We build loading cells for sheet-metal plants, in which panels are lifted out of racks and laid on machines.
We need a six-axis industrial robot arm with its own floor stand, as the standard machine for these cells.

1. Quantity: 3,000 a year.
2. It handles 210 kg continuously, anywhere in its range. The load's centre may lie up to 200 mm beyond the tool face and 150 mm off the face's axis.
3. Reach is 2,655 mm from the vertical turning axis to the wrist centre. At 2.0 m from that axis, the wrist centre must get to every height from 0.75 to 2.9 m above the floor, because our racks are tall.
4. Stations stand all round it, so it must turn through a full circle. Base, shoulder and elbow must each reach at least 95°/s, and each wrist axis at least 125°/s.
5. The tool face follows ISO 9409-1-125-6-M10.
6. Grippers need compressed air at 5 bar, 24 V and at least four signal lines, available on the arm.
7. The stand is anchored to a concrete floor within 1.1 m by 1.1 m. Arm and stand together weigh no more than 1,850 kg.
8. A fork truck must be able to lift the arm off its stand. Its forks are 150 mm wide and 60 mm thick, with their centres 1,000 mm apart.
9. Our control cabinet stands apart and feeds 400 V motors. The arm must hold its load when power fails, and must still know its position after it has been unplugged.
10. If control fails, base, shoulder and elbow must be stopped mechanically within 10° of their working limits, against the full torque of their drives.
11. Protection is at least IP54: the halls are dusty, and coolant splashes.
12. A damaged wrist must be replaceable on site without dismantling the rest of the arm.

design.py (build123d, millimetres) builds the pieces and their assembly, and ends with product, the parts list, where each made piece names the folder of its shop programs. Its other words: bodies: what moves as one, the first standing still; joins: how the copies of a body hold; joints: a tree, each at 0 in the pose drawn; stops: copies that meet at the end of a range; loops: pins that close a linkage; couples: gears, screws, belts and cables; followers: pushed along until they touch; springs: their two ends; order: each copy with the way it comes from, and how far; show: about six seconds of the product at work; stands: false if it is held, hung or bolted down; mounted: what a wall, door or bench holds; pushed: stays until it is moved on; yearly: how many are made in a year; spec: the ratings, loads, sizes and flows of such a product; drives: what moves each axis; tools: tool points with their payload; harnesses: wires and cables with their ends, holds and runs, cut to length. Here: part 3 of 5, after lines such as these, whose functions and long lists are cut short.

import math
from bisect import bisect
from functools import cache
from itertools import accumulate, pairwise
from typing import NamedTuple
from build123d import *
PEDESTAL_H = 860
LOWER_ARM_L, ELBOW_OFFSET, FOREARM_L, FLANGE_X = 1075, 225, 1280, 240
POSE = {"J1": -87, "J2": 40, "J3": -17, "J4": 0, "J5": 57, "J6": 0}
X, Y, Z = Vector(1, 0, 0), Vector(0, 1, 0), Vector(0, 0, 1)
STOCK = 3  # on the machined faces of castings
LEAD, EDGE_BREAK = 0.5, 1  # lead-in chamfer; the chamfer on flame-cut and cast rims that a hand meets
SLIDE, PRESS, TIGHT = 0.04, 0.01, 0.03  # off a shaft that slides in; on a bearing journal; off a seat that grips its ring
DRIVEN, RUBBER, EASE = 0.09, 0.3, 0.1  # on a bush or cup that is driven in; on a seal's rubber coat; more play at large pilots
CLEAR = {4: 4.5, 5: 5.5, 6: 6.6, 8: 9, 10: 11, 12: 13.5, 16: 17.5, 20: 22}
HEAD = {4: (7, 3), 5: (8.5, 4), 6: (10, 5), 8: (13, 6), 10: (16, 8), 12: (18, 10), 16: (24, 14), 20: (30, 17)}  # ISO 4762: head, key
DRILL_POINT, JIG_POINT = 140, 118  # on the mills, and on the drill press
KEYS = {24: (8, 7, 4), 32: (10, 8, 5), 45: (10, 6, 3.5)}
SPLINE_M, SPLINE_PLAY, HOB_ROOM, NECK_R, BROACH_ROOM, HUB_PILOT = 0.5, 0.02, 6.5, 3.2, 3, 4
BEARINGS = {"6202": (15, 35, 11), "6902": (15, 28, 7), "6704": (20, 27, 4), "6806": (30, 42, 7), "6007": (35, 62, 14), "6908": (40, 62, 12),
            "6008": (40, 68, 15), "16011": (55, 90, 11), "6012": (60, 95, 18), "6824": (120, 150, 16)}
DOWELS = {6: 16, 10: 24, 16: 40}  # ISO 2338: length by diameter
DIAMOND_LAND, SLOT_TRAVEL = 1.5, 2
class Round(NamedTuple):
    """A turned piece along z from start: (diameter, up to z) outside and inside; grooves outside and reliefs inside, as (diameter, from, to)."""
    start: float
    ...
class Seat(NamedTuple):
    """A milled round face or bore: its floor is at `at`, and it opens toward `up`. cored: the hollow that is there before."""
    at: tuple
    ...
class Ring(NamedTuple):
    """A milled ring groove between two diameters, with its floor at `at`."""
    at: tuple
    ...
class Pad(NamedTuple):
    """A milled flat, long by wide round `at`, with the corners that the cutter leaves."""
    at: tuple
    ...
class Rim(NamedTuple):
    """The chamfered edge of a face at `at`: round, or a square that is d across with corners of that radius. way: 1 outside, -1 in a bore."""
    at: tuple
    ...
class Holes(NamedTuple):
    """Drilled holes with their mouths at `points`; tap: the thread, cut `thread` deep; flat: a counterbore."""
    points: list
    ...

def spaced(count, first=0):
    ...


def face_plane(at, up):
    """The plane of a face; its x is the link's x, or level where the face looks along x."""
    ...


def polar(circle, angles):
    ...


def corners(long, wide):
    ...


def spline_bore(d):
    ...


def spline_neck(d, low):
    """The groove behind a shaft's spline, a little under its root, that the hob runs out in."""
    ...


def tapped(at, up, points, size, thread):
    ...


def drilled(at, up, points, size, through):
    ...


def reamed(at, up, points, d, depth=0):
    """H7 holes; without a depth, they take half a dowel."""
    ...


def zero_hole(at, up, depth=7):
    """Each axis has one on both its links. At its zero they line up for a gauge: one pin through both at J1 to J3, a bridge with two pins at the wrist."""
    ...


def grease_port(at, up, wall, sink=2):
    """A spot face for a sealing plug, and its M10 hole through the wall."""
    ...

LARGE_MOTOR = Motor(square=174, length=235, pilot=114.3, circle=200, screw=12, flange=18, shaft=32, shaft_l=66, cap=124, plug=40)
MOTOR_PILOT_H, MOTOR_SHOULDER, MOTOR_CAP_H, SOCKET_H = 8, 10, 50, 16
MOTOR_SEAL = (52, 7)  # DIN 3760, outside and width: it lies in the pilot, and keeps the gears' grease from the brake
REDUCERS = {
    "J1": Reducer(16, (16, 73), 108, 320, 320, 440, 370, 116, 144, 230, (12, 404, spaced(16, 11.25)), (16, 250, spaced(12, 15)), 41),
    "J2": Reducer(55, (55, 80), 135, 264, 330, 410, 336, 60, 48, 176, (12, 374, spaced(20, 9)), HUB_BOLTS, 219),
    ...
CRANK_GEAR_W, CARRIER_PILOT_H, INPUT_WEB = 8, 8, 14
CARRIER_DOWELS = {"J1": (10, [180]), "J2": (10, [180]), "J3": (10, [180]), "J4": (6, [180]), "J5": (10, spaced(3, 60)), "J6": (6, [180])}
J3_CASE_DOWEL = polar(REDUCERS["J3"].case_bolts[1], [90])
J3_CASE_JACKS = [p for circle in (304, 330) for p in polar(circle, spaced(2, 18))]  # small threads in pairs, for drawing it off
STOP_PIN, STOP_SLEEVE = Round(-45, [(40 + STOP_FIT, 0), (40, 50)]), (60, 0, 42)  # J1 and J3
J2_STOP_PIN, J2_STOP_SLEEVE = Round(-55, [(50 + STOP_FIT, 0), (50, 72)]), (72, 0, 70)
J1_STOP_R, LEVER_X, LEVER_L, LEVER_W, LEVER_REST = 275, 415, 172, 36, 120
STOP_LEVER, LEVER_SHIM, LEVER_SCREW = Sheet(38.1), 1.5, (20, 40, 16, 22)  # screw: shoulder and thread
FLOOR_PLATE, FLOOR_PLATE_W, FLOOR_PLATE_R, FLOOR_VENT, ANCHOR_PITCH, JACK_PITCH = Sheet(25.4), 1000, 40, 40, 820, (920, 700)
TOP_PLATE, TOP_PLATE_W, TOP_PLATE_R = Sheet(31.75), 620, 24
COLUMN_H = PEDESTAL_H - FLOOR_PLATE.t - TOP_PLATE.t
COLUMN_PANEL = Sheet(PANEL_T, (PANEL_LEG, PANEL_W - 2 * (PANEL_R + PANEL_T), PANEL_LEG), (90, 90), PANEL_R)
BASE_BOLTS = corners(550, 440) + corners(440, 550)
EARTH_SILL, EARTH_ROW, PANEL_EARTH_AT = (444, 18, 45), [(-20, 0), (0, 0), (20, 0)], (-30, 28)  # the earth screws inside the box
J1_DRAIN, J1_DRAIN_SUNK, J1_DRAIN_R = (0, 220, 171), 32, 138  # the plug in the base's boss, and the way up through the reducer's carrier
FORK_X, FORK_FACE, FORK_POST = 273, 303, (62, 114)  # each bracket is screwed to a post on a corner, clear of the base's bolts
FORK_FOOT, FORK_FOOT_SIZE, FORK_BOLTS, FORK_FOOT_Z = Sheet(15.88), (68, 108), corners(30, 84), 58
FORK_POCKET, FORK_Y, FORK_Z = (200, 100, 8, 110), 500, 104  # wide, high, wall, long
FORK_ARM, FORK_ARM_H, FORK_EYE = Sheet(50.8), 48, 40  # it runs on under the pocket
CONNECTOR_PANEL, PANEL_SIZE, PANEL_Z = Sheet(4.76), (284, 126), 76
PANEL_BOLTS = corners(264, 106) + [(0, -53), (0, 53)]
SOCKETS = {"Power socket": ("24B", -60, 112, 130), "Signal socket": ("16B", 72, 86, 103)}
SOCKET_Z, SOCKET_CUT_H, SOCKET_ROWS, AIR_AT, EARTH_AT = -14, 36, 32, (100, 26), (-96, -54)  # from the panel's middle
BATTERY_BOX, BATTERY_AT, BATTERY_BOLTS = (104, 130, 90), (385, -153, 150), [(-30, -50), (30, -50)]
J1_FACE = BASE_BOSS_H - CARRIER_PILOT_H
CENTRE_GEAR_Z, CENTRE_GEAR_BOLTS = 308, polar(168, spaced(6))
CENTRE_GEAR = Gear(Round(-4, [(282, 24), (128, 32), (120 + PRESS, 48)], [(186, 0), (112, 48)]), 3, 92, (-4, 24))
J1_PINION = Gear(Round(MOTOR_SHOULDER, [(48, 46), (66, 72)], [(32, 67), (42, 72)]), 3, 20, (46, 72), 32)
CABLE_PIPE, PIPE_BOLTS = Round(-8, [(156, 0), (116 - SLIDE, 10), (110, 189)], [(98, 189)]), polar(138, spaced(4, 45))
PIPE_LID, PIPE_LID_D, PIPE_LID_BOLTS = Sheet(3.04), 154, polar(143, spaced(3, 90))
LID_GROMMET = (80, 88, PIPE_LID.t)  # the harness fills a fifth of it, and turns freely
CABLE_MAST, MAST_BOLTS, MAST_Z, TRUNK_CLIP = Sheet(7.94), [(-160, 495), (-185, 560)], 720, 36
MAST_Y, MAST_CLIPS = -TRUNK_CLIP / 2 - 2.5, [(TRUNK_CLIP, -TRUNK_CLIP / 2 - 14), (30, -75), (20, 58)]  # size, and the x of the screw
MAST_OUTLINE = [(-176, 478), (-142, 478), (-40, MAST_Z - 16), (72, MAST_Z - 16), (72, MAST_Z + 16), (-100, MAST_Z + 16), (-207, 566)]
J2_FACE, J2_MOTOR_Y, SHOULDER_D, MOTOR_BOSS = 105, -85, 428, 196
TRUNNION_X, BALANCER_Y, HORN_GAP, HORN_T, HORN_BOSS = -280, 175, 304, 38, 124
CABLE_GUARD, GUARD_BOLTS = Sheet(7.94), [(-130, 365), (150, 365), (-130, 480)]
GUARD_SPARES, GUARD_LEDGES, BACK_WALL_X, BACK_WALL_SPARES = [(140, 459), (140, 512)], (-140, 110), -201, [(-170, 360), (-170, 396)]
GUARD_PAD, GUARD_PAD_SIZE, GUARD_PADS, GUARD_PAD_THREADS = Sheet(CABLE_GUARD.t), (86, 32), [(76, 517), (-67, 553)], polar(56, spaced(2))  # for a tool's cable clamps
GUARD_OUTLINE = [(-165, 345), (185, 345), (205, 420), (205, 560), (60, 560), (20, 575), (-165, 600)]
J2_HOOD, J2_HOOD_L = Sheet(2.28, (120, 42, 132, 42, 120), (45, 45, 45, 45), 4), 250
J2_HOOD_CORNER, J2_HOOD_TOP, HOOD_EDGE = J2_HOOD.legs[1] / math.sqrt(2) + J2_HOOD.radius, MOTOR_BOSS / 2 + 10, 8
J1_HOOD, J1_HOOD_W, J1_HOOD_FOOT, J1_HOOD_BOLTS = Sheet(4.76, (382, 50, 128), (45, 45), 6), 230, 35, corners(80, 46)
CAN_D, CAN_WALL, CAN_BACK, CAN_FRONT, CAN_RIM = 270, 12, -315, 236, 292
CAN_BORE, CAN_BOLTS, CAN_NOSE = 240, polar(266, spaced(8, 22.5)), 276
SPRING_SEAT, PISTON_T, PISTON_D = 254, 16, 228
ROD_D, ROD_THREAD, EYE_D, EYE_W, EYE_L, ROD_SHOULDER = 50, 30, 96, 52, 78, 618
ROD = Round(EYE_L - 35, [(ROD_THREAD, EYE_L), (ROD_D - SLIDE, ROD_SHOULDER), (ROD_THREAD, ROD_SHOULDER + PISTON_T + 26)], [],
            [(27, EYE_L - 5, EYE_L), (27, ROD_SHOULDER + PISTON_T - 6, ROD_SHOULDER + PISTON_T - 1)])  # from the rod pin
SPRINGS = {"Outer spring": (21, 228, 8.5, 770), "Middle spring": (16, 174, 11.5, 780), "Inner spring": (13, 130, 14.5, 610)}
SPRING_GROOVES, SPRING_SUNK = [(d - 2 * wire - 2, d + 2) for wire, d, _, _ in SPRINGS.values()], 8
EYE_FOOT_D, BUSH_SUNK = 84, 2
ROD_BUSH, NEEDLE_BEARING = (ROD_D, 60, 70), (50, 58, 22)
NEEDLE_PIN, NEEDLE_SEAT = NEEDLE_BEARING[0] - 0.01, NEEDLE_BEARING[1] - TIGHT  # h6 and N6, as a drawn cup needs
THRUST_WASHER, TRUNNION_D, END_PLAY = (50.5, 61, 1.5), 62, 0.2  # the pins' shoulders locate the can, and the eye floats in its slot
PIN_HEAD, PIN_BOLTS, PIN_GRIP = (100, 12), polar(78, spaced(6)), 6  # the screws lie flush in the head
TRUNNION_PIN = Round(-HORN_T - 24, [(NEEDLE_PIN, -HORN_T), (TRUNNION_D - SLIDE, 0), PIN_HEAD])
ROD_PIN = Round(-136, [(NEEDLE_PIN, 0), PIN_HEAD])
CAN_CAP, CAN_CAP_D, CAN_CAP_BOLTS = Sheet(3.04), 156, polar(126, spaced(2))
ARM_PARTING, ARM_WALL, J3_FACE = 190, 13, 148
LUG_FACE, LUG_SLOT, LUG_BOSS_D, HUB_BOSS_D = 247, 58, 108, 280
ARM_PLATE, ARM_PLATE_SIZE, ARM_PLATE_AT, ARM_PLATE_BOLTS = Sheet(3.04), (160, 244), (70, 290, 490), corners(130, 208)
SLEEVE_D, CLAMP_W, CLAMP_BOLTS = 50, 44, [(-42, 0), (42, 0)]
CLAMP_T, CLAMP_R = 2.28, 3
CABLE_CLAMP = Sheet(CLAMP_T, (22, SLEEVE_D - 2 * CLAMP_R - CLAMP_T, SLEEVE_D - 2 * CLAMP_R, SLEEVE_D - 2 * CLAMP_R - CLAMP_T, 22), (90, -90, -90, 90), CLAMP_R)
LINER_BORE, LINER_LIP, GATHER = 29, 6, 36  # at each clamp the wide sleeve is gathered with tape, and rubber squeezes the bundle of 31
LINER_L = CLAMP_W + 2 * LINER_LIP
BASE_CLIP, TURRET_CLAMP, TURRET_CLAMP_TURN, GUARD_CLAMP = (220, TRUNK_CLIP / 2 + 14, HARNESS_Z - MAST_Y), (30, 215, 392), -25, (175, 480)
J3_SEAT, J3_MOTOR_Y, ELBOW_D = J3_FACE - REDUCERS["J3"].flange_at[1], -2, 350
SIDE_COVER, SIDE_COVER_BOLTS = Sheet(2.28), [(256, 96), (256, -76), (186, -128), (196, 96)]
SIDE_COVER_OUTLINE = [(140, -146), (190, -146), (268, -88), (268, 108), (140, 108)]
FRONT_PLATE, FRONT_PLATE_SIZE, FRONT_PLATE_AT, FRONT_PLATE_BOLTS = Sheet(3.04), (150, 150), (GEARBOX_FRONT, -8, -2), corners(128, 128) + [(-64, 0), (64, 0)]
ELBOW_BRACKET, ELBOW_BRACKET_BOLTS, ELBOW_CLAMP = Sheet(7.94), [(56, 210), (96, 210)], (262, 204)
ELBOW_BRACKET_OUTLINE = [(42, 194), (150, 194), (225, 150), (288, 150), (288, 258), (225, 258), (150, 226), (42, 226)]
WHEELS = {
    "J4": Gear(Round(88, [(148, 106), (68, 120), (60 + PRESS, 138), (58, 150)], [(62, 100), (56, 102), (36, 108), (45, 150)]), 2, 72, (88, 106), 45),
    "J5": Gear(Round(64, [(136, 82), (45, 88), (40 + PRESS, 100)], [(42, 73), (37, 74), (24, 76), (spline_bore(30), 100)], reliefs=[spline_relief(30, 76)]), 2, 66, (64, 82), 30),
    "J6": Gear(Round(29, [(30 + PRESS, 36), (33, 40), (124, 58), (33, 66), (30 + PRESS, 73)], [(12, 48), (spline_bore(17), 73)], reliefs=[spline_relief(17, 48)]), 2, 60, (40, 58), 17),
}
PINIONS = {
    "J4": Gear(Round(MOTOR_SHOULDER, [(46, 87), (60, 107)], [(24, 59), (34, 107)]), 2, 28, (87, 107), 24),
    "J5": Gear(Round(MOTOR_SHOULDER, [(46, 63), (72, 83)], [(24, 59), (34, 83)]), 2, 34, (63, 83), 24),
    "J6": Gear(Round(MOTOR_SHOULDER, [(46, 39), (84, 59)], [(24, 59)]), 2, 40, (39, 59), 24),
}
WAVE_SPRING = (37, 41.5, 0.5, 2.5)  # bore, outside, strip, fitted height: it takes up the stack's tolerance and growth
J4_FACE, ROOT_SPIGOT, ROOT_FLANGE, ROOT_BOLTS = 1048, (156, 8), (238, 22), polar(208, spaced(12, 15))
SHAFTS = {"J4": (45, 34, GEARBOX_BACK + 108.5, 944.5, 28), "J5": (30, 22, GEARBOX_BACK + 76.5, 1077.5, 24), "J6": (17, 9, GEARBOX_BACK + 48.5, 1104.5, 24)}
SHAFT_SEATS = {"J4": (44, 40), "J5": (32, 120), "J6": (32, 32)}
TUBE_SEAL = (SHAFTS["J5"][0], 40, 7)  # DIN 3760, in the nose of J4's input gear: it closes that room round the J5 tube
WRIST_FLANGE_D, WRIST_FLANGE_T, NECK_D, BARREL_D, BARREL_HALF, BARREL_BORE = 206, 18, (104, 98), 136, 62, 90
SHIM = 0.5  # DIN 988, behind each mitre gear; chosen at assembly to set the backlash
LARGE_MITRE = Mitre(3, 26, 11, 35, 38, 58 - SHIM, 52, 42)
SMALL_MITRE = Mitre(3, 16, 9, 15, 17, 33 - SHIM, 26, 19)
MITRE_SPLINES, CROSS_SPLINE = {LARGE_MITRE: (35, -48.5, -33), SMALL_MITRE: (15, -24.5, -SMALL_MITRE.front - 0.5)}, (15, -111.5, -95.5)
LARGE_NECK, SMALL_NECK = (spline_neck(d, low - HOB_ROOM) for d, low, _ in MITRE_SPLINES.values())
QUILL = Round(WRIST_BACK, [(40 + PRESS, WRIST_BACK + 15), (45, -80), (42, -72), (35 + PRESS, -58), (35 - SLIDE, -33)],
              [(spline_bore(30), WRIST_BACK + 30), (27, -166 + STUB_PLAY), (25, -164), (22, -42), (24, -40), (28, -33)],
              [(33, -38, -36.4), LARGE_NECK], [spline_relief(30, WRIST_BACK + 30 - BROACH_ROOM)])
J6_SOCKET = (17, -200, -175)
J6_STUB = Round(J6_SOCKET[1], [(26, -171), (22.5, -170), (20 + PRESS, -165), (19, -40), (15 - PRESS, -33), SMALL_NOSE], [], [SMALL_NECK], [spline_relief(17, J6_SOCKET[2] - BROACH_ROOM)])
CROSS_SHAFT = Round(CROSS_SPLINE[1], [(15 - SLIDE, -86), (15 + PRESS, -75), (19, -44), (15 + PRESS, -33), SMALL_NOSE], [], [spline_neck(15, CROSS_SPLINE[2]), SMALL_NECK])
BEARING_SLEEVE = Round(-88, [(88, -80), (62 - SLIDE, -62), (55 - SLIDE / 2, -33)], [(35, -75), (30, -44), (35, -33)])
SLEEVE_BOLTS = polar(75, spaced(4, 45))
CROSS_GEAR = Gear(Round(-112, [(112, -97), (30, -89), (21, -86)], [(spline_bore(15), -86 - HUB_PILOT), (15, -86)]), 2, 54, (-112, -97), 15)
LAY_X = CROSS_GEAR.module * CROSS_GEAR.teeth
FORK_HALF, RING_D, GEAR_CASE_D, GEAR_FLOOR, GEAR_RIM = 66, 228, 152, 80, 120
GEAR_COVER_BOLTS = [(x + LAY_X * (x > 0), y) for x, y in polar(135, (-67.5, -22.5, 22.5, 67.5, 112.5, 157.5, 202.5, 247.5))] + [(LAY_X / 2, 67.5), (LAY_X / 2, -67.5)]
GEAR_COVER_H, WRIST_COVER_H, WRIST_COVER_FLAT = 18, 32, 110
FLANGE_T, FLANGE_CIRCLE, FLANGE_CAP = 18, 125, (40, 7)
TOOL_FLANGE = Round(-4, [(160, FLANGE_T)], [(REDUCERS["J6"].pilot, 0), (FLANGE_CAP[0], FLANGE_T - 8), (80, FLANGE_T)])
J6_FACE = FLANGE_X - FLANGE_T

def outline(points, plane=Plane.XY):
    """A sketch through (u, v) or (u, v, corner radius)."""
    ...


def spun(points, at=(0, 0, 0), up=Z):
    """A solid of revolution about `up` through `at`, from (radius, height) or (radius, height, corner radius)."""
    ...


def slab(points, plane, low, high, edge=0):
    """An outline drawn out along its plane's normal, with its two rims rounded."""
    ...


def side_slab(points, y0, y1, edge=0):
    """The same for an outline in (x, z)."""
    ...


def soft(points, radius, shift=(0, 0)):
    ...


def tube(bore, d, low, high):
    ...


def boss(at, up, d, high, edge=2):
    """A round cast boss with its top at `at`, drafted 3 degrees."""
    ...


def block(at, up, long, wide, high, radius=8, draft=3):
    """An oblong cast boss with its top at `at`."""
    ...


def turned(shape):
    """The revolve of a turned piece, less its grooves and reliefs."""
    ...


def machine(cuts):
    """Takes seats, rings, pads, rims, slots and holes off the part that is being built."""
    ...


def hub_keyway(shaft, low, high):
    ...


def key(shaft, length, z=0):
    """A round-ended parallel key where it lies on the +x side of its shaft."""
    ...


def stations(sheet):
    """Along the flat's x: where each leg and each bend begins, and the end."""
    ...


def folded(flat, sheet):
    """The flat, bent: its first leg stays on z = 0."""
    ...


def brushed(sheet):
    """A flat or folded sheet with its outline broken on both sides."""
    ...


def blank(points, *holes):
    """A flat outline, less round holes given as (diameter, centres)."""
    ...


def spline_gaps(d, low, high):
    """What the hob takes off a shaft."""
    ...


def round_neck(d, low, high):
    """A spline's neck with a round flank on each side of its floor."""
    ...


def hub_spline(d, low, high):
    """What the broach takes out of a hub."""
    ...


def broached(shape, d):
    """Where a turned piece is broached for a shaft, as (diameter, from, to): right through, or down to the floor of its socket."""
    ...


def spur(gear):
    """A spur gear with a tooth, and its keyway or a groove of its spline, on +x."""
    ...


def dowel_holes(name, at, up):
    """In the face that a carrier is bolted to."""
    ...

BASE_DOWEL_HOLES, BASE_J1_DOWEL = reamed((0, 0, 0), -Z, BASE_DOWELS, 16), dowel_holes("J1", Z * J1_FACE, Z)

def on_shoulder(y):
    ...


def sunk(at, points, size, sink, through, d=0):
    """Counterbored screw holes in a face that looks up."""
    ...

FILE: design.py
WRIST_COVER_HOLES = sunk((0, 0, WRIST_COVER_H), polar(*REDUCERS["J5"].case_bolts[1:]), 10, 13, WRIST_COVER_H, 19)
WRIST_COVER_PLUG = tapped((0, 0, WRIST_COVER_H - 2), Z, [(0, 0)], 10, 11)
J5_OUTLET = grease_port((0, 3 - RING_D / 2, 17), -Y, 28, 3)
WRIST_COVER_CUTS = [Seat((0, 0, 0), -Z, RING_D + 8, cored=160), Seat((0, 0, 11), -Z, REDUCERS["J5"].body + EASE, 11, 164, True),
                    *WRIST_COVER_HOLES, Holes([Z * WRIST_COVER_H], Z, 26, 2, flat=True), WRIST_COVER_PLUG, *J5_OUTLET]


@cache
def wrist_cover_casting():
    r, bore = RING_D / 2, REDUCERS["J5"].body / 2 - STOCK
    with BuildPart() as part:
        revolve(outline([(0, 22), (bore - 1, 22, 4), (bore, -STOCK), (r + 0.5, -STOCK), (r - 0.5, WRIST_COVER_H, 2.5), (0, WRIST_COVER_H)], Plane.XZ), Axis.Z)
        split(bisect_by=Plane((WRIST_COVER_FLAT, 0, WRIST_COVER_H), z_dir=X.rotate(Axis.Y, -2)), keep=Keep.BOTTOM)
    return part.part


def make_wrist_cover():
    with BuildPart() as part:
        add(wrist_cover_casting())
        machine(WRIST_COVER_CUTS)
    return part.part


GEAR_COVER_HOLES = sunk((0, 0, 11), GEAR_COVER_BOLTS, 6, 2, 11)
GEAR_COVER_PLUG = tapped((LAY_X / 2, 0, GEAR_COVER_H - 1), Z, [(0, 0)], 10, 12)
GEAR_COVER_CUTS = [Pad((LAY_X / 2, 0, 0), -Z, 280, 170, cutter=80), *GEAR_COVER_HOLES, Holes([Vector(LAY_X / 2, 0, GEAR_COVER_H)], Z, 26, 1, flat=True), GEAR_COVER_PLUG]


@cache
def gear_cover_casting():
    with BuildPart() as part:
        for d, low, high, taper, mode in ((GEAR_CASE_D + 1, -STOCK, 11, 3, Mode.ADD), (120, 11, GEAR_COVER_H, 40, Mode.ADD), (112, -STOCK, 9, 30, Mode.SUBTRACT)):
            with BuildSketch(Plane((LAY_X / 2, 0, low))):
                SlotCenterToCenter(LAY_X, d)
            extrude(amount=high - low, taper=taper, mode=mode)
        fillet(part.edges().group_by(Axis.Z)[-1], 6)
    return part.part


def make_gear_cover():
    with BuildPart() as part:
        add(gear_cover_casting())
        machine(GEAR_COVER_CUTS)
    return part.part


CAN_HALF, CUP_SEAT_L = HORN_GAP / 2 - THRUST_WASHER[2] - END_PLAY, NEEDLE_BEARING[2] + 1
CAN_COVER_HOLES = tapped((CAN_FRONT, 0, 0), X, CAN_BOLTS, 10, 20)
CAN_CAP_HOLES = tapped((CAN_BACK, 0, 0), -X, CAN_CAP_BOLTS, 6, 12)
# Under the cap: two M12 x 50 screwed in here push the piston, and so take the springs' pull off the pins while these go in or out
CAN_JACK_HOLES = tapped((CAN_BACK, 0, 0), -X, [p[::-1] for p in CAN_CAP_BOLTS], 12, 32)
CAN_CUTS = [
    Seat((CAN_FRONT, 0, 0), X, CAN_RIM + 6, cored=220), Seat((CAN_FRONT - 38, 0, 0), X, CAN_BORE, 38, 230, True), CAN_COVER_HOLES,
    Seat((CAN_BACK, 0, 0), -X, 180, cored=80), CAN_CAP_HOLES, CAN_JACK_HOLES,
    *(cut for side in (1, -1) for cut in (Seat(Y * side * CAN_HALF, Y * side, 110), Seat(Y * side * (CAN_HALF - CUP_SEAT_L), Y * side, NEEDLE_SEAT, CUP_SEAT_L, 0, True))),
]


@cache
def can_skin():
    r, rim = CAN_D / 2, CAN_RIM / 2
    with BuildPart() as part:
        add(spun([(0, CAN_BACK - 5), (82, CAN_BACK - 2), (86, CAN_BACK + 14, 4), (r, CAN_BACK + 20, 42), (r, CAN_FRONT - 52, 10), (rim, CAN_FRONT - 38, 8),
                  (rim, CAN_FRONT + 2), (110, CAN_FRONT + 3.5), (0, CAN_FRONT + 6)], up=X))
        add([boss(Y * side * (CAN_HALF + STOCK), Y * side, 96, 36, 5) for side in (1, -1)])
    return part.part


@cache
def can_core():
    r = CAN_D / 2 - CAN_WALL
    with BuildPart() as part:
        add(spun([(0, CAN_BACK - 62), (48, CAN_BACK - 60), (48, CAN_BACK + 24), (r, CAN_BACK + 33, 32), (r, CAN_FRONT - 44), (CAN_BORE / 2 - STOCK, CAN_FRONT - 26),
                  (CAN_BORE / 2 - STOCK, CAN_FRONT + 80), (0, CAN_FRONT + 85)], up=X))
        add([boss(Y * side * (r - 5), -Y * side, 76, 16) for side in (1, -1)], mode=Mode.SUBTRACT)
    return part.part


def make_balancer_case():
    with BuildPart() as part:
        add(can_skin())
        add(can_core(), mode=Mode.SUBTRACT)
        machine(CAN_CUTS)
    return part.part


# The balancer's cover, along z from the case's rim
LID_SEAT, LID_NOSE = SPRING_SEAT - CAN_FRONT, CAN_NOSE - CAN_FRONT
LID_HOLES = sunk((0, 0, 18), CAN_BOLTS, 10, 4, 18)
LID_SPIGOT = (CAN_BORE - SLIDE - EASE, 5)
LID_RIBS, LID_HUB_D, LID_HUB_H = LID_SEAT - SPRING_SUNK, 84, 2
LID_GROOVES = [Ring((0, 0, LID_SEAT), -Z, bore, d, SPRING_SUNK + 1 if k else LID_SEAT + LID_SPIGOT[1]) for k, (bore, d) in enumerate(SPRING_GROOVES)]
LID_CUTS = [Seat((0, 0, -LID_SPIGOT[1]), -Z, 256, cored=44), Seat((0, 0, LID_NOSE), Z, 110, cored=44),
            Seat((0, 0, -LID_SPIGOT[1] - 1), Z, ROD_BUSH[1], LID_NOSE + LID_SPIGOT[1] + 1, 50, True), *LID_GROOVES, *LID_HOLES]


@cache
def balancer_cover_casting():
    rim, hub, low = CAN_RIM / 2, LID_HUB_D / 2, -LID_SPIGOT[1] - STOCK
    with BuildPart() as part:
        revolve(outline([(26, -LID_HUB_H), (hub, -LID_HUB_H), (hub + 1, LID_RIBS, 4), (111, LID_RIBS, 3), (112, low), (123, low), (123.5, -STOCK), (rim + 0.5, -STOCK), (rim - 0.5, 18, 3), (124, 18),
                         (121, 32, 8), (50, 36, 4), (46, LID_NOSE + STOCK), (27.5, LID_NOSE + STOCK)], Plane.XZ), Axis.Z)
    return part.part


def make_balancer_cover():
    r, high = LID_SPIGOT[0] / 2, LID_SPIGOT[1]
    with BuildPart() as part:
        add(balancer_cover_casting())
        machine(LID_CUTS)
        add(spun([(r - LEAD, -high), (160, -high), (160, 0), (r, 0), (r, LEAD - high)]), mode=Mode.SUBTRACT)
    return part.part


EYE_CUTS = [Seat((0, 0, EYE_W / 2), Z, EYE_D + 8, cored=44), Seat((0, 0, -EYE_W / 2 - STOCK - 1), Z, NEEDLE_SEAT, EYE_W + STOCK + 1, 48, True),
            Seat((0, 0, -EYE_W / 2), -Z, EYE_D + 8, cored=44), Seat((-EYE_L, 0, 0), -X, EYE_FOOT_D + 8), tapped((-EYE_L, 0, 0), -X, [(0, 0)], ROD_THREAD, 38)]


@cache
def rod_eye_casting():
    half, flat, shank = EYE_W / 2 + STOCK, EYE_W / 2 - 0.3, EYE_W / 2 - 0.5
    with BuildPart() as part:
        add(spun([(0, -EYE_L - 4), (EYE_FOOT_D / 2, -EYE_L - 4), (EYE_FOOT_D / 2, 8 - EYE_L, 3), (shank, 18 - EYE_L, 6), (shank, -32), (0, -32)], up=X))
        add(side_slab([(-EYE_L - 3.5, 0), (-EYE_L - 2, -flat), (0, -flat), (0, flat), (-EYE_L - 2, flat)], -EYE_D, EYE_D), mode=Mode.INTERSECT)
        revolve(outline([(26.5, -half), (EYE_D / 2 - 1, -half), (EYE_D / 2, 0), (EYE_D / 2 - 1, half), (26.5, half), (25, 0)], Plane.XZ), Axis.Z)
    return part.part


def make_rod_eye():
    with BuildPart() as part:
        add(rod_eye_casting())
        machine(EYE_CUTS)
    return part.part


# ---------------------------------------------------------------- turned pieces and gears
PISTON = Round(-14, [(96, -SPRING_SUNK), (SPRING_GROOVES[0][0], 0), (PISTON_D, 9), (200, PISTON_T)], [(ROD_D + 1, 0), (ROD_THREAD + 0.5, PISTON_T)])
PISTON_GROOVES = [Ring((0, 0, 0), -Z, bore, d, SPRING_SUNK) for bore, d in SPRING_GROOVES[1:]]
PIN_SCREW_HOLES = sunk((0, 0, PIN_HEAD[1]), PIN_BOLTS, 6, PIN_HEAD[1] - PIN_GRIP, PIN_HEAD[1], 11)
# Grease goes from a nipple in each pin's head to the needles: out of a trunnion's end, and out of the rod pin's side between its two cups.
NIPPLE_HOLE = tapped((0, 0, PIN_HEAD[1]), Z, [(0, 0)], 10, 10)
TRUNNION_PIN_HOLES = [NIPPLE_HOLE._replace(depth=PIN_HEAD[1] - TRUNNION_PIN.start + 1)]
ROD_PIN_HOLES = [NIPPLE_HOLE._replace(depth=PIN_HEAD[1] + LUG_FACE - BALANCER_Y + 1), Holes([Vector(NEEDLE_PIN / 2, 0, BALANCER_Y - LUG_FACE)], X, 4, 24)]
PIPE_HOLES = [drilled((0, 0, CABLE_PIPE.start), -Z, PIPE_BOLTS, 6, -CABLE_PIPE.start)]
CENTRE_GEAR_HOLES = sunk((0, 0, 24), CENTRE_GEAR_BOLTS, 6, 11, 24)
SLEEVE_HOLES = [drilled((0, 0, BEARING_SLEEVE.start), -Z, SLEEVE_BOLTS, 6, 8)]
FLANGE_HOLES = [*sunk((0, 0, FLANGE_T), polar(*REDUCERS["J6"].carrier_bolts[1:]), 8, 9, FLANGE_T),
                tapped((0, 0, FLANGE_T), Z, polar(FLANGE_CIRCLE, spaced(6, 30)), 10, 12), Holes([Vector(FLANGE_CIRCLE / 2, 0, FLANGE_T)], Z, 10, 12, ream=True)]
FLANGE_DOWEL_HOLE, FLANGE_ZERO = dowel_holes("J6", (0, 0, 0), -Z), zero_hole((-TOOL_FLANGE.outside[0][0] / 2, 0, FLANGE_T / 2), -X)
CROSS_SHAFT_HOLES = [tapped((0, 0, CROSS_SHAFT.start), -Z, [(0, 0)], 6, 14), tapped((0, 0, CROSS_SHAFT.outside[-1][1]), Z, [(0, 0)], 6, 14)]


def shaft_ends(name):
    """Where a drive shaft begins and ends, from the wrist centre."""
    return [x - FOREARM_L for x in SHAFTS[name][2:4]]


def shaft_keys(name):
    (back, front), length = shaft_ends(name), SHAFTS[name][4]
    return back + length / 2 + 3, front - length / 2 - 3


J6_STUB_HOLES = [reamed(Z * J6_STUB.start, -Z, [(0, 0)], spline_bore(J6_SOCKET[0]), J6_SOCKET[2] - J6_STUB.start + 1)._replace(point=JIG_POINT), CROSS_SHAFT_HOLES[1]]


def finished(shape, cuts=(), slots=()):
    with BuildPart() as part:
        add(shape)
        if cuts:
            machine(cuts)
        if slots:
            add(list(slots), mode=Mode.SUBTRACT)
    return part.part


def shaft_splines(name):
    (back, front), (d, *_, length) = shaft_ends(name), SHAFTS[name]
    return [] if d in KEYS else [(d, back, back + length), (d, front - length, front)]


def shaft_necks(name):
    return [spline_neck(d, high if low == shaft_ends(name)[0] else low - HOB_ROOM) for d, low, high in shaft_splines(name)]


def shaft_shape(name):
    """Drawn tube, ground at both ends where hubs slide on or a seal runs."""
    d, (back, front), (rear_seat, front_seat) = SHAFTS[name][0], shaft_ends(name), SHAFT_SEATS[name]
    return Round(back, [(d - SLIDE, back + rear_seat), (d, front - front_seat), (d - SLIDE, front)])


def drive_shaft(name):
    d, bore, _, _, length = SHAFTS[name]
    keys = [key(d, length, z) for z in shaft_keys(name) if d in KEYS]
    necked = finished(turned(shaft_shape(name)), slots=[tube(0, bore, *shaft_ends(name)), *keys, *(round_neck(*neck) for neck in shaft_necks(name))])
    return finished(necked, slots=[spline_gaps(*spline) for spline in shaft_splines(name)])


def make_j4_tube():
    return drive_shaft("J4")


def make_j5_tube():
    return drive_shaft("J5")


def make_j6_shaft():
    return drive_shaft("J6")


def make_j6_stub():
    return finished(turned(J6_STUB), J6_STUB_HOLES, [spline_gaps(*MITRE_SPLINES[SMALL_MITRE]), hub_spline(*J6_SOCKET)])


def make_quill():
    return finished(turned(QUILL), slots=[spline_gaps(*MITRE_SPLINES[LARGE_MITRE]), hub_spline(*broached(QUILL, SHAFTS["J5"][0]))])


def make_cross_shaft():
    return finished(turned(CROSS_SHAFT), CROSS_SHAFT_HOLES, [spline_gaps(*MITRE_SPLINES[SMALL_MITRE]), spline_gaps(*CROSS_SPLINE)])


def make_bearing_sleeve():
    return finished(turned(BEARING_SLEEVE), SLEEVE_HOLES)


def make_tool_flange():
    return finished(turned(TOOL_FLANGE), [*FLANGE_HOLES, FLANGE_DOWEL_HOLE, FLANGE_ZERO])


def make_cable_pipe():
    return finished(turned(CABLE_PIPE), PIPE_HOLES)


def make_trunnion_pin():
    return finished(turned(TRUNNION_PIN), PIN_SCREW_HOLES + TRUNNION_PIN_HOLES)


def make_rod_pin():
    return finished(turned(ROD_PIN), PIN_SCREW_HOLES + ROD_PIN_HOLES)


def make_stop_pin():
    return turned(STOP_PIN)


def make_j2_stop_pin():
    return turned(J2_STOP_PIN)


def make_balancer_rod():
    return turned(ROD)


def make_piston():
    return finished(turned(PISTON), PISTON_GROOVES)


def make_centre_gear():
    return finished(spur(CENTRE_GEAR), CENTRE_GEAR_HOLES)


def make_j1_pinion():
    return spur(J1_PINION)

def make_j4_pinion():
    return spur(PINIONS["J4"])


def make_j5_pinion():
    return spur(PINIONS["J5"])


def make_j6_pinion():
    return spur(PINIONS["J6"])


def make_j4_wheel():
    return spur(WHEELS["J4"])


def make_j5_wheel():
    return spur(WHEELS["J5"])


def make_j6_wheel():
    return spur(WHEELS["J6"])


def make_cross_gear():
    return spur(CROSS_GEAR)


# ---------------------------------------------------------------- plate, sheet and sawn pieces
FLOOR_PLATE_HOLES = [tapped((0, 0, FLOOR_PLATE.t), Z, corners(*JACK_PITCH), 16, 30)]  # for levelling screws
TOP_PLATE_HOLES = [tapped((0, 0, TOP_PLATE.t), Z, BASE_BOLTS, 20, 38), Holes([p + Z * TOP_PLATE.t for p in BASE_DOWEL_HOLES.points], Z, BASE_DOWEL_HOLES.d, BASE_DOWEL_HOLES.depth, ream=True, point=JIG_POINT)]
FLOOR_PLATE_RIMS = [Rim(Z * FLOOR_PLATE.t, Z, FLOOR_PLATE_W, FLOOR_PLATE_R), Rim(Z * FLOOR_PLATE.t, Z, FLOOR_VENT, way=-1),
                    *(Rim(p, Z, FLOOR_PLATE_HOLES[0].tap, way=-1) for p in FLOOR_PLATE_HOLES[0].points)]
TOP_PLATE_RIMS = [Rim(Z * z, up, TOP_PLATE_W, TOP_PLATE_R) for z, up in ((TOP_PLATE.t, Z), (0, -Z))]
GUARD_PAD_HOLES = [tapped((0, 0, GUARD_PAD.t), Z, GUARD_PAD_THREADS, 6, 11)]
GUARD_CLAMP_HOLES = [tapped((*GUARD_CLAMP, CABLE_GUARD.t), Z, [p[::-1] for p in CLAMP_BOLTS], 6, 11), tapped((0, 0, CABLE_GUARD.t), Z, GUARD_SPARES, 6, 11)]
PANEL_SOCKET_HOLES = [tapped((y, SOCKET_Z, CONNECTOR_PANEL.t), Z, corners(pitch, SOCKET_ROWS), 4, 7) for _, y, _, pitch in SOCKETS.values()]
PANEL_EARTH_HOLE = tapped((0, 0, 0), -Z, [(PANEL_EARTH_AT[0], -PANEL_EARTH_AT[1])], 6, 7)  # its face is masked from the powder
FORK_ROOT = FORK_FACE + FORK_FOOT.t
FORK_ARM_HOLES = [tapped((FORK_EYE, FORK_ARM_H / 2, FORK_ARM.t / 2), Y, [(0, 0)], 20, 32)]
BULKHEAD_D, BULKHEADS = 16.5, [(-26, 0), (26, 0)]


def strip(sheet, wide, radius=3):
    return soft(corners(stations(sheet)[-1], wide), radius, (stations(sheet)[-1] / 2, 0))


def floor_plate_flat():
    return blank(soft(corners(FLOOR_PLATE_W, FLOOR_PLATE_W), FLOOR_PLATE_R), (FLOOR_VENT, [(0, 0)]))


FLOOR_PLATE_HOLES.append(drilled((0, 0, FLOOR_PLATE.t), Z, corners(ANCHOR_PITCH, ANCHOR_PITCH), 20, FLOOR_PLATE.t))


def top_plate_flat():
    return blank(soft(corners(TOP_PLATE_W, TOP_PLATE_W), TOP_PLATE_R))


def column_panel_flat():
    length = stations(COLUMN_PANEL)[-1]
    return blank([(0, 0), (length, 0), (length, COLUMN_H), (0, COLUMN_H)])


def fork_foot_flat():
    return blank(soft(corners(*FORK_FOOT_SIZE), 6))


FORK_FOOT_HOLES = [drilled((0, 0, FORK_FOOT.t), Z, FORK_BOLTS, 12, FORK_FOOT.t)]


def fork_arm_flat():
    """From the middle of its root: cranked down beyond the room for the lower screws, so that the pocket lies on it."""
    wide, high, wall, _ = FORK_POCKET
    half, near, bed = FORK_ARM_H / 2, FORK_Y - wide / 2 - FORK_ROOT, FORK_Z - high / 2 - FORK_FOOT_Z
    tip = near + wide - 2 * wall
    return blank([(0, -half), (52, -half, 12), (near - 4, bed - FORK_ARM_H, 20), (near + 40, bed - FORK_ARM_H, 20), (tip, bed - 16), (tip, bed), (near, bed, 6), (near, half), (0, half)])


def stop_lever_flat():
    with BuildSketch() as sketch:
        with Locations((-LEVER_L / 2, 0)):
            SlotCenterToCenter(LEVER_L, LEVER_W)
    return sketch.sketch


STOP_LEVER_HOLES = [reamed(Z * STOP_LEVER.t, Z, [(0, 0)], LEVER_SCREW[0], STOP_LEVER.t + 3)]


def pipe_lid_flat():
    with BuildSketch() as sketch:
        Circle(PIPE_LID_D / 2)
        with Locations(*PIPE_LID_BOLTS):
            Circle(CLEAR[5] / 2, mode=Mode.SUBTRACT)
        Circle(LID_GROMMET[1] / 2, mode=Mode.SUBTRACT)
    return sketch.sketch


def connector_panel_flat():
    with BuildSketch() as sketch:
        add(blank(soft(corners(*PANEL_SIZE), 8), (CLEAR[6], PANEL_BOLTS), (BULKHEAD_D, [AIR_AT])))
        for _, y, long, _ in SOCKETS.values():
            with Locations((y, SOCKET_Z)):
                RectangleRounded(long, SOCKET_CUT_H, 2, mode=Mode.SUBTRACT)
        with Locations((EARTH_AT[0], -PANEL_SIZE[1] / 2)):
            RectangleRounded(20, 34, 6, mode=Mode.SUBTRACT)
    return sketch.sketch


def cable_mast_flat():
    return blank(soft(MAST_OUTLINE, 10), (CLEAR[8], MAST_BOLTS))


MAST_CLIP_HOLES = [tapped((x, MAST_Z, CABLE_MAST.t), Z, [(0, 0)], 6, 11) for _, x in MAST_CLIPS]


def cable_guard_flat():
    return blank(soft(GUARD_OUTLINE, 10), (CLEAR[8], GUARD_BOLTS))


def guard_pad_flat():
    return blank(soft(corners(*GUARD_PAD_SIZE), 6))


def arm_plate_flat():
    return blank(soft(corners(*ARM_PLATE_SIZE), 12), (CLEAR[6], ARM_PLATE_BOLTS))


CLAMP_MIDDLE = CABLE_CLAMP.legs[0] + CLAMP_R + CLAMP_T + SLEEVE_D / 2


def cable_clamp_flat():
    edge = CLAMP_MIDDLE + CLAMP_BOLTS[0][0]
    return blank(strip(CABLE_CLAMP, CLAMP_W), (CLEAR[6], [(edge, 0), (stations(CABLE_CLAMP)[-1] - edge, 0)]))


def j1_hood_flat():
    return blank(strip(J1_HOOD, J1_HOOD_W, 12), (CLEAR[6], [(J1_HOOD_FOOT + z, x) for x, z in J1_HOOD_BOLTS]))


def j2_hood_flat():
    end = stations(J2_HOOD)[-1]
    return blank(strip(J2_HOOD, J2_HOOD_L, 12), (CLEAR[6], [(x, J2_HOOD_L / 2 - HOOD_EDGE) for x in (2 * HOOD_EDGE, end / 2 - 34, end / 2 + 34, end - 2 * HOOD_EDGE)]))


def side_cover_flat():
    return blank(soft(SIDE_COVER_OUTLINE, 8), (CLEAR[6], SIDE_COVER_BOLTS), (ELBOW_D + 10, [(0, 0)]))


def front_plate_flat():
    return blank(soft(corners(*FRONT_PLATE_SIZE), 8), (CLEAR[6], FRONT_PLATE_BOLTS), (BULKHEAD_D, BULKHEADS))


def balancer_cap_flat():
    with BuildSketch() as sketch:
        Circle(CAN_CAP_D / 2)
        with Locations(*CAN_CAP_BOLTS):
            Circle(CLEAR[6] / 2, mode=Mode.SUBTRACT)
    return sketch.sketch


def elbow_bracket_flat():
    return blank(soft(ELBOW_BRACKET_OUTLINE, 5), (CLEAR[8], ELBOW_BRACKET_BOLTS))


ELBOW_CLAMP_HOLES = [tapped((*ELBOW_CLAMP, ELBOW_BRACKET.t), Z, [p[::-1] for p in CLAMP_BOLTS], 6, 11)]


def make_floor_plate():
    return finished(folded(floor_plate_flat(), FLOOR_PLATE), FLOOR_PLATE_HOLES + FLOOR_PLATE_RIMS)


def make_top_plate():
    return finished(folded(top_plate_flat(), TOP_PLATE), TOP_PLATE_HOLES + TOP_PLATE_RIMS)


def make_column_panel():
    return folded(column_panel_flat(), COLUMN_PANEL)


def make_fork_foot():
    return finished(folded(fork_foot_flat(), FORK_FOOT), FORK_FOOT_HOLES)


def make_fork_arm():
    return finished(folded(fork_arm_flat(), FORK_ARM), FORK_ARM_HOLES)


def make_stop_lever():
    return finished(folded(stop_lever_flat(), STOP_LEVER), STOP_LEVER_HOLES)


def make_pipe_lid():
    return folded(pipe_lid_flat(), PIPE_LID)


def make_fork_pocket():
    wide, high, wall, long = FORK_POCKET
    with BuildPart() as part:
        with BuildSketch(Plane.YZ):
            RectangleRounded(wide, high, 1.5 * wall)
            RectangleRounded(wide - 2 * wall, high - 2 * wall, wall / 2, mode=Mode.SUBTRACT)
        extrude(amount=long / 2, both=True)
    return part.part


def make_connector_panel():
    return finished(folded(connector_panel_flat(), CONNECTOR_PANEL), [*PANEL_SOCKET_HOLES, PANEL_EARTH_HOLE])


def make_cable_guard():
    return finished(brushed(folded(cable_guard_flat(), CABLE_GUARD)), GUARD_CLAMP_HOLES)


def make_guard_pad():
    return finished(folded(guard_pad_flat(), GUARD_PAD), GUARD_PAD_HOLES)


def make_cable_mast():
    return finished(brushed(folded(cable_mast_flat(), CABLE_MAST)), MAST_CLIP_HOLES)


def make_arm_plate():
    return folded(arm_plate_flat(), ARM_PLATE)


def make_cable_clamp():
    return folded(cable_clamp_flat(), CABLE_CLAMP)


def make_clamp_liner():
    """It stands along z on its middle, and opens at a slit in its sole. Four lips keep it in its clamp, and its flared mouths keep the harness off the steel's edges."""
    half, r, end = SLEEVE_D / 2, LINER_BORE / 2, LINER_L / 2
    with BuildPart() as part:
        with BuildSketch():
            RectangleRounded(SLEEVE_D, SLEEVE_D, CLAMP_R + 1)
            with Locations((0, -half)):
                Rectangle(1.5, SLEEVE_D, mode=Mode.SUBTRACT)
        extrude(amount=end, both=True)
        with BuildSketch(Plane.XZ):
            with GridLocations(SLEEVE_D, LINER_L - LINER_LIP, 2, 2):
                Rectangle(2 * LINER_LIP, LINER_LIP)
        extrude(amount=half - 2 * CLAMP_R, both=True)
        revolve(outline([(0, -end), (half - 4, -end), (r, 14 - end, 20), (r, end - 14, 20), (half - 4, end), (0, end)], Plane.XZ), Axis.Z, mode=Mode.SUBTRACT)
    return part.part


def make_j1_hood():
    return brushed(folded(j1_hood_flat(), J1_HOOD))


def make_j2_hood():
    return folded(j2_hood_flat(), J2_HOOD)


def make_side_cover():
    return folded(side_cover_flat(), SIDE_COVER)


def make_front_plate():
    return folded(front_plate_flat(), FRONT_PLATE)


def make_elbow_bracket():
    return finished(folded(elbow_bracket_flat(), ELBOW_BRACKET), ELBOW_CLAMP_HOLES)


def make_balancer_cap():
    return folded(balancer_cap_flat(), CAN_CAP)


def spring(name):
    """The room that a coil spring takes up; the middle one is wound left-handed, so that they can't mesh"""
    wire, d, _, _ = SPRINGS[name]
    with BuildPart() as part:
        with BuildSketch():
            Circle(d / 2)
            Circle(d / 2 - wire, mode=Mode.SUBTRACT)
        extrude(amount=SPRING_L)
    return part.part


def make_outer_spring():
    return spring("Outer spring")


def make_middle_spring():
    return spring("Middle spring")


def make_inner_spring():
    return spring("Inner spring")


# ---------------------------------------------------------------- bought parts
def hexagon(flats, low, high):
    return slab(polar(flats / math.cos(math.pi / 6), spaced(6)), Plane.XY, low, high)


def make_screw(size, length, washer=0, under=0):
    """ISO 4762; washer and under: the diameter and thickness of a captive one."""
    (head, socket), r = HEAD[size], size / 2
    collar = [(washer / 2, 0), (washer / 2, under)] if washer else []
    with BuildPart() as part:
        add(spun([(0, -length), (r - 0.6, -length), (r, 0.6 - length), (r, 0), *collar, (head / 2, under), (head / 2, under + 0.9 * size), (0.44 * head, under + size), (0, under + size)]))
        add(hexagon(socket, under + 0.45 * size, under + size), mode=Mode.SUBTRACT)
    return part.part


def make_diamond_pin(d):
    """A round shank, and a head that is relieved along x."""
    long, land = DOWELS[d], DIAMOND_LAND / 2
    with BuildPart() as part:
        add(turned(Round(0, [(d, long / 2), (d - SLIDE, long)])))
        with BuildSketch(Plane.XY.offset(long / 2)):
            Circle(d)
            Polygon((0.4 * d, 0), (land, d / 2), (-land, d / 2), (-0.4 * d, 0), (-land, -d / 2), (land, -d / 2), mode=Mode.SUBTRACT)
        extrude(amount=long / 2, mode=Mode.SUBTRACT)
    return part.part


def make_grease_plug():
    with BuildPart() as part:
        add(turned(Round(-8, [(10, 0), (16, 4)])))
        add(hexagon(5, -1, 4), mode=Mode.SUBTRACT)
    return part.part


def make_anchor():
    """The part of an M20 floor anchor that stands above the floor, with its nut and washer as one"""
    with BuildPart() as part:
        add(turned(Round(-FLOOR_PLATE.t, [(20, 0), (56, 5), (20, 30)])))
        add(hexagon(30, 5, 23))
    return part.part


def make_eye_bolt():
    with BuildPart() as part:
        add(spun([(0, -30), (10, -30), (10, 0), (20, 0), (20, 6), (12, 14), (0, 14)]))
        with Locations(Plane.XZ.shift_origin((0, 0, 37))):
            Torus(28, 8)
    return part.part


def make_rod_nut():
    with BuildPart() as part:
        add(hexagon(46, 0, 24))
        Hole(ROD_THREAD / 2)
    return part.part


def make_bearing_ring(name, outer):
    """The outer ring carries the seals or cage and the row of balls, which runs in the inner ring's groove"""
    bore, d, wide = BEARINGS[name]
    high, play = (d - bore) / 2, 0.02 * outer
    land = bore / 2 + 0.32 * high + play
    track = [(land, 0.25 * wide), (land - 0.14 * high, 0.4 * wide), (land - 0.14 * high, 0.6 * wide), (land, 0.75 * wide)]
    if not outer:
        return spun([(bore / 2, 0), (land, 0), *track, (land, wide), (bore / 2, wide)])
    r = d / 2 - 0.32 * high
    return spun([(land, 0.3), (r, 0.3), (r, 0), (d / 2, 0), (d / 2, wide), (r, wide), (r, wide - 0.3), (land, wide - 0.3), *track[::-1]])


def make_circlip():
    """DIN 471, for a shaft of 35."""
    with BuildPart() as part:
        add(tube(33, 41, 0, 1.5))
        with Locations((-20, 0, 0)):
            Box(12, 4, 4, mode=Mode.SUBTRACT)
    return part.part


def make_panel_socket(name):
    _, _, long, pitch = SOCKETS[name]
    with BuildPart() as part:
        extrude(blank(soft(corners(pitch + 10, 43), 4), (CLEAR[4], corners(pitch, SOCKET_ROWS))), 4)
        add(slab(soft(corners(pitch - 10, 43), 4), Plane.XY, 4, PANEL_SOCKET_H))
        add(slab(soft(corners(long - 1, SOCKET_CUT_H - 1), 2), Plane.XY, -12, 0))
    return part.part


def make_bulkhead():
    """A bulkhead union or round socket, with its M16 thread toward -z."""
    with BuildPart() as part:
        add(turned(Round(-20, [(16, 0), (15, 16)], [(4, 16)])))
        add(hexagon(19, 0, 6) - tube(0, 12, 0, 6))
    return part.part


def make_clip(d):
    """A rubber-lined P-clip: its screw hole on z, its loop along y."""
    with BuildPart() as part:
        extrude(blank(soft(corners(d / 2 + 22, 15), 2, (d / 4 + 3, 0)), (CLEAR[6], [(0, 0)])), 2)
        add(face_plane((d / 2 + 14, 0, d / 2 + 2.5), Y) * tube(d, d + 4, -7, 7))
    return part.part


def make_grommet(bore, hole, wall):
    r, lip = hole / 2, hole / 2 + 4
    return spun([(bore / 2, -3, 2), (lip, -3, 1), (lip, 0), (r, 0), (r, wall), (lip, wall), (lip, wall + 3, 1), (bore / 2, wall + 3, 2)])


def make_grease_nipple():
    with BuildPart() as part:
        add(spun([(1, -6), (5, -6), (5, 1), (3, 4), (2.4, 7), (3.3, 9), (2, 11), (1, 11)]))
        add(hexagon(11, 0, 4) - tube(0, 4, 0, 4))
    return part.part


def make_shoulder_screw():
    d, long, size, thread_l = LEVER_SCREW
    with BuildPart() as part:
        add(turned(Round(-thread_l, [(size, 0), (d - 2 * SLIDE, long), (30, long + 14)])))
        add(hexagon(10, long + 7, long + 14), mode=Mode.SUBTRACT)
    return part.part


def make_wave_spring():
    bore, d, t, high = WAVE_SPRING
    rise = (high + 0.2 - t) / 2
    sections = [Rot(0, 0, a) * outline([(bore / 2, 0), (d / 2, 0), (d / 2, t), (bore / 2, t)], Plane.XZ).wire().moved(Pos(0, 0, rise * (1 - math.cos(math.radians(3 * a)))))
                for a in range(0, 361, 15)]
    with BuildPart() as part:
        add([Solid.make_loft(half, ruled=True) for half in (sections[:13], sections[12:])])
    return part.part


def make_lock_nut():
    with BuildPart() as part:
        add(hexagon(19, 0, 5))
        Hole(8)
    return part.part


def make_battery_box():
    """Its back lies on z = 0; four cells stand in it."""
    wide, deep, high = BATTERY_BOX
    with BuildPart() as part:
        extrude(blank(soft(corners(wide - 14, 60), 6, (0, -32)), (CLEAR[6], BATTERY_BOLTS)), 4)
        add(slab(soft(corners(wide, high), 12, (0, BATTERY_MIDDLE)), Plane.XY, 0, deep))
        add([Pos(x, y + BATTERY_MIDDLE) * tube(0, CELL[0] + 0.6, deep - CELL[1], deep) for x, y in CELL_SPOTS], mode=Mode.SUBTRACT)
        add(Pos(0, BATTERY_MIDDLE) * tube(0, 5, deep - 14, deep), mode=Mode.SUBTRACT)
    return part.part


def make_battery_lid():
    with BuildPart() as part:
        extrude(blank(soft(corners(*BATTERY_BOX[::2]), 12), (CLEAR[5], [(0, 0)])), 4)
    return part.part


def octagon(across, cut):
    a, b = across / 2, across / 2 - cut
    return [(a, -b), (a, b), (b, a), (-b, a), (-a, b), (-a, -b), (-b, -a), (b, -a)]


def motor_sockets(motor):
    """The mouths of the power and encoder sockets, on the motor's +x side."""
    return Vector(motor.square / 2 + SOCKET_H, 0, 30 - motor.length), Vector(motor.cap / 2 + SOCKET_H / 2, 0, -motor.length - 22)


@cache
def motor_parts(motor):
    """The parts of a servo motor, by name."""
    w, end, shaft = motor.square, -motor.length, motor.shaft
    stack, brake, bore, journal, race = (0.62 * end, 0.22 * end), 0.8 * end, 0.56 * w, shaft + 6, shaft + 36
    shell, parts = octagon(w - 2, 0.29 * w), {}
    power, signal = motor_sockets(motor)
    seal = tube(journal - 0.4, MOTOR_SEAL[0], MOTOR_PILOT_H - MOTOR_SEAL[1], MOTOR_PILOT_H)
    with BuildPart() as parts["flange"]:
        extrude(blank(octagon(w, 0.085 * w), (CLEAR[motor.screw], polar(motor.circle, spaced(4, 45)))), -motor.flange)
        add(slab(shell, Plane.XY, stack[1], -motor.flange))
        add(turned(Round(-1, [(motor.pilot - SLIDE, MOTOR_PILOT_H)], [], [(motor.pilot - 3.2, 2.5, 5.2)])))
        add(turned(Round(stack[1] - 1, [(0.84 * w, -16), (race, -2), (journal + 0.4, MOTOR_PILOT_H + 1)])), mode=Mode.SUBTRACT)
        add(seal, mode=Mode.SUBTRACT)
    with BuildPart() as parts["stator"]:
        add(slab(octagon(w, 0.3 * w), Plane.XY, *stack))
        add(tube(0, 0.8 * w, stack[0] - 14, stack[1] + 14))
        Hole(bore / 2)
    with BuildPart() as parts["back"]:
        add(slab(shell, Plane.XY, end, stack[0]))
        add([block(power - X * (SOCKET_H - 4), X, motor.plug + 14, motor.plug + 14, 8, 4), face_plane(power, X) * tube(0, motor.plug + 4, -SOCKET_H, 0)])
        add(turned(Round(end - 1, [(24, end + 5), (0.78 * w, brake - 17), (race - 8, brake - 14), (race, brake), (0.84 * w, stack[0] + 1)])), mode=Mode.SUBTRACT)
    with BuildPart() as parts["rotor"]:
        add(turned(Round(end - 20, [(16, brake - 14), (journal, brake), (journal + 6, stack[0]), (bore - 1.6, stack[1]), (journal + 6, -16), (journal, MOTOR_SHOULDER),
                                    (shaft - SLIDE, motor.shaft_l)])))
        add(key(shaft, 40, motor.shaft_l - 24))
        add(tube(0, 8, motor.shaft_l - 24, motor.shaft_l), mode=Mode.SUBTRACT)
    with BuildPart() as parts["cap"]:
        add(spun([(0, end - MOTOR_CAP_H), (0.36 * motor.cap, end - MOTOR_CAP_H, 6), (0.39 * motor.cap, end - 38, 3), (motor.cap / 2 - 2, end - 36, 6), (motor.cap / 2, end), (0, end)]))
        add(face_plane(signal, X) * tube(0, 22, -20, 0))
        add(tube(0, 76, end - 34, end), mode=Mode.SUBTRACT)
    return {**{name: built.part for name, built in parts.items()},
            "brake": tube(16.4, 0.78 * w - 1.2, end + 5, brake - 18), "encoder": tube(16.4, 68, end - 28, end),
            "front bearing": turned(Round(-16, [(race, -2)], [(journal + 0.04, -2)])), "rear bearing": turned(Round(brake - 14, [(race, brake)], [(journal + 0.04, brake)])),
            "O-ring": Solid.make_torus(motor.pilot / 2 - 0.6, 1, Plane.XY.offset(3.85)), "shaft seal": seal}


@cache
def reducer_parts(name):
    """The parts of a cycloidal reducer, by name. Teeth"""
    unit, parts = REDUCERS[name], {}
    core, race, pins, end = 0.8 * unit.body, 0.92 * unit.body, 0.86 * unit.body, -unit.length
    gears, pin = (end - 2 - CRANK_GEAR_W, end - 2), 0.11 * unit.body

    def level(share):
        return -unit.nose - share * (unit.length - unit.nose)

    def around(circle, angles, d, low, high):
        return [Pos(x, y) * tube(0, d, low, high) for x, y in polar(circle, angles)]

    size, circle, angles = unit.case_bolts
    with BuildPart() as parts["case"]:
        nose = [(unit.body - SLIDE, -unit.nose)] if unit.nose < unit.flange_at[0] else []
        add(turned(Round(end, [(unit.body - SLIDE, -unit.flange_at[1]), (unit.flange, -unit.flange_at[0]), *nose], [(race, level(0.8)), (pins, level(0.34)), (race, level(0))],
                         [(unit.body - 3.2, -unit.flange_at[1] - 7.7, -unit.flange_at[1] - 5)])))
        add(around(circle, angles, CLEAR[size], end, 0), mode=Mode.SUBTRACT)
        if name == "J3":
            back = -unit.flange_at[1]
            add([*(Pos(p) * tube(0, 6, back, 0) for p in J3_CASE_JACKS), *(Pos(p) * tube(0, 10 + PRESS, back, back + DOWELS[10] / 2 + 1) for p in J3_CASE_DOWEL)], mode=Mode.SUBTRACT)
        if not nose:
            add(around(circle, angles, HEAD[size][0] + 1.5, -unit.flange_at[1] + CASE_GRIP[name], 0), mode=Mode.SUBTRACT)
    size, circle, angles = unit.carrier_bolts
    dowel, dowel_angles = CARRIER_DOWELS[name]
    posts = (unit.cranks * 1.14, (45, 75, 165, 195, 285, 315, *(dowel_angles if name == "J5" else ())))
    with BuildPart() as parts["carrier"]:
        drum = [(unit.drum, -CARRIER_PILOT_H - 1)] if unit.drum > unit.pilot else []
        add(turned(Round(level(0.35), [(core, 1 - unit.nose), *drum, (unit.pilot - SLIDE, 0)])))
        add([tube(0, core, end, level(0.79)), *around(*posts, 0.1 * unit.body, end, level(0.3))])
        if name == "J5":
            add(turned(Round(-1, [(BARREL_BORE - EASE, 3.5)])))
            add([*around(circle, angles, CLEAR[size], end, 0), *around(circle, angles, HEAD[size][0] + 1, end, end + 1)], mode=Mode.SUBTRACT)
        else:
            add(around(circle, angles, size, -CARRIER_THREAD[name], 0), mode=Mode.SUBTRACT)
        add(around(circle, dowel_angles, dowel + PRESS * (name != "J5"), -DOWELS[dowel] / 2 - 1, 0), mode=Mode.SUBTRACT)
        if name == "J1":
            add([*(Pos(x, y) * tube(0, 6, -14, 0) for x, y in PIPE_BOLTS), tube(0, 150, end, end + 16), Pos(0, -J1_DRAIN_R) * tube(0, 10, level(0.36), 0)], mode=Mode.SUBTRACT)
        if name in WHEELS:
            add(tube(0, unit.hollow + 6.1, end + 1.98, end + 7.02), mode=Mode.SUBTRACT)
        add([tube(0, unit.hollow, end, 10), *around(unit.cranks, spaced(3), pin, end, level(0.2))], mode=Mode.SUBTRACT)
    with BuildPart() as parts["disc"]:
        extrude(blank(polar(pins - 2, spaced(39)), (unit.hollow + 8, [(0, 0)]), (1.5 * pin, polar(unit.cranks, spaced(3))), (0.1 * unit.body + 4, polar(*posts))), level(0.37) - level(0.56))
    with BuildPart() as parts["crank"]:
        add([tube(0, pin, gears[0], level(0.2)), tube(0, 1.5 * pin, level(0.77), level(0.37)), tube(0, unit.cranks - unit.sun - 1, *gears)])
    with BuildPart() as parts["input"]:
        if name == "J1":  # a sleeve with a flange for the centre gear
            top = J1_FACE - CENTRE_GEAR_Z
            add(turned(Round(top, [(186 - SLIDE, gears[0] - 0.5), (unit.sun, gears[1]), (128, end), (120, end + 16)], [(112, end + 16)])))
            add([Pos(x, y) * tube(0, 6, top, gears[0]) for x, y in CENTRE_GEAR_BOLTS], mode=Mode.SUBTRACT)
        elif name in SOCKETED:  # a keyed socket for the motor's shaft or the drive tube
            shaft, mouth, floor = SOCKETED[name]
            nose = max(floor, end) + INPUT_WEB
            web = [(shaft - 11, nose - TUBE_SEAL[2]), (TUBE_SEAL[1], nose)] if name == "J4" else [(shaft - 11, nose)]
            add(turned(Round(mouth, [(unit.sun, gears[1]), (unit.hollow - 0.1 if name == "J4" else unit.sun - 2, nose)], [(shaft, floor), *web])))
            add(hub_keyway(shaft, mouth, floor), mode=Mode.SUBTRACT)
        else:  # a splined stub for a mitre gear
            gear, apex = STUBS[name]
            add(turned(Round(gears[0], [(unit.sun, gears[1]), (unit.hollow - 0.1, -1)])))
            stub = Round(-gear.back - 6, [(gear.collar - 1, -gear.back - SHIM), (gear.shaft - SLIDE, MITRE_SPLINES[gear][2])], [], QUILL.grooves if name == "J5" else [SMALL_NECK])
            add(apex * turned(stub))
            add(apex * spline_gaps(*MITRE_SPLINES[gear]), mode=Mode.SUBTRACT)
            if name == "J6":
                add(apex * tube(0, 6, -gear.front - 14.5, 0), mode=Mode.SUBTRACT)
        if name in WHEELS:  # the input gear's own bearing in the carrier
            add(tube(unit.hollow - 2, unit.hollow + 6, end + 2, end + 7))
    return {**{part: built.part for part, built in parts.items()}, "main bearing": tube(core + 0.04, race, 0, level(0.14) - level(0.34)),
            "seal": tube(core - 0.8, race, level(0.12), level(0.02)), "O-ring": Solid.make_torus(unit.body / 2 - 0.6, 1, Plane.XY.offset(-unit.flange_at[1] - 6.35)),
            "sun bearing": tube(120.04, 150, end, end + 16)}


WASHER_T, PANEL_SOCKET_H, BATTERY_MIDDLE, CELL, CELL_SPOTS = 2, 28, 12, (34.2, 61.5), corners(44, 40)
CASE_GRIP = {"J1": 40, "J2": 12, "J3": 10, "J4": 30, "J6": 10}  # flange under the sunk heads
CARRIER_THREAD = {"J1": 30, "J2": 26, "J3": 26, "J4": 21, "J6": 16}
SOCKETED = {"J4": (45, SHAFTS["J4"][3] - 38 - J4_FACE, SHAFTS["J4"][3] + 0.5 - J4_FACE),
            **{name: (32, flange + MOTOR_SHOULDER, flange + LARGE_MOTOR.shaft_l + 1) for name, flange in (("J2", J2_MOTOR_Y - J2_FACE), ("J3", J3_MOTOR_Y - J3_FACE))}}
STUBS = {"J5": (LARGE_MITRE, Pos(0, 0, BARREL_HALF)), "J6": (SMALL_MITRE, Pos(0, 0, LAY_X - J6_FACE) * Rot(180, 0, 0))}


# ---------------------------------------------------------------- the links in their pose
BASE = Pos(0, 0, PEDESTAL_H)
TURRET = BASE * Rot(0, 0, 180 + POSE["J1"])
ARM = TURRET * Pos(on_shoulder(0)) * Rot(0, POSE["J2"], 0)
ELBOW = ARM * Pos(0, 0, LOWER_ARM_L) * Rot(0, -POSE["J3"], 0)
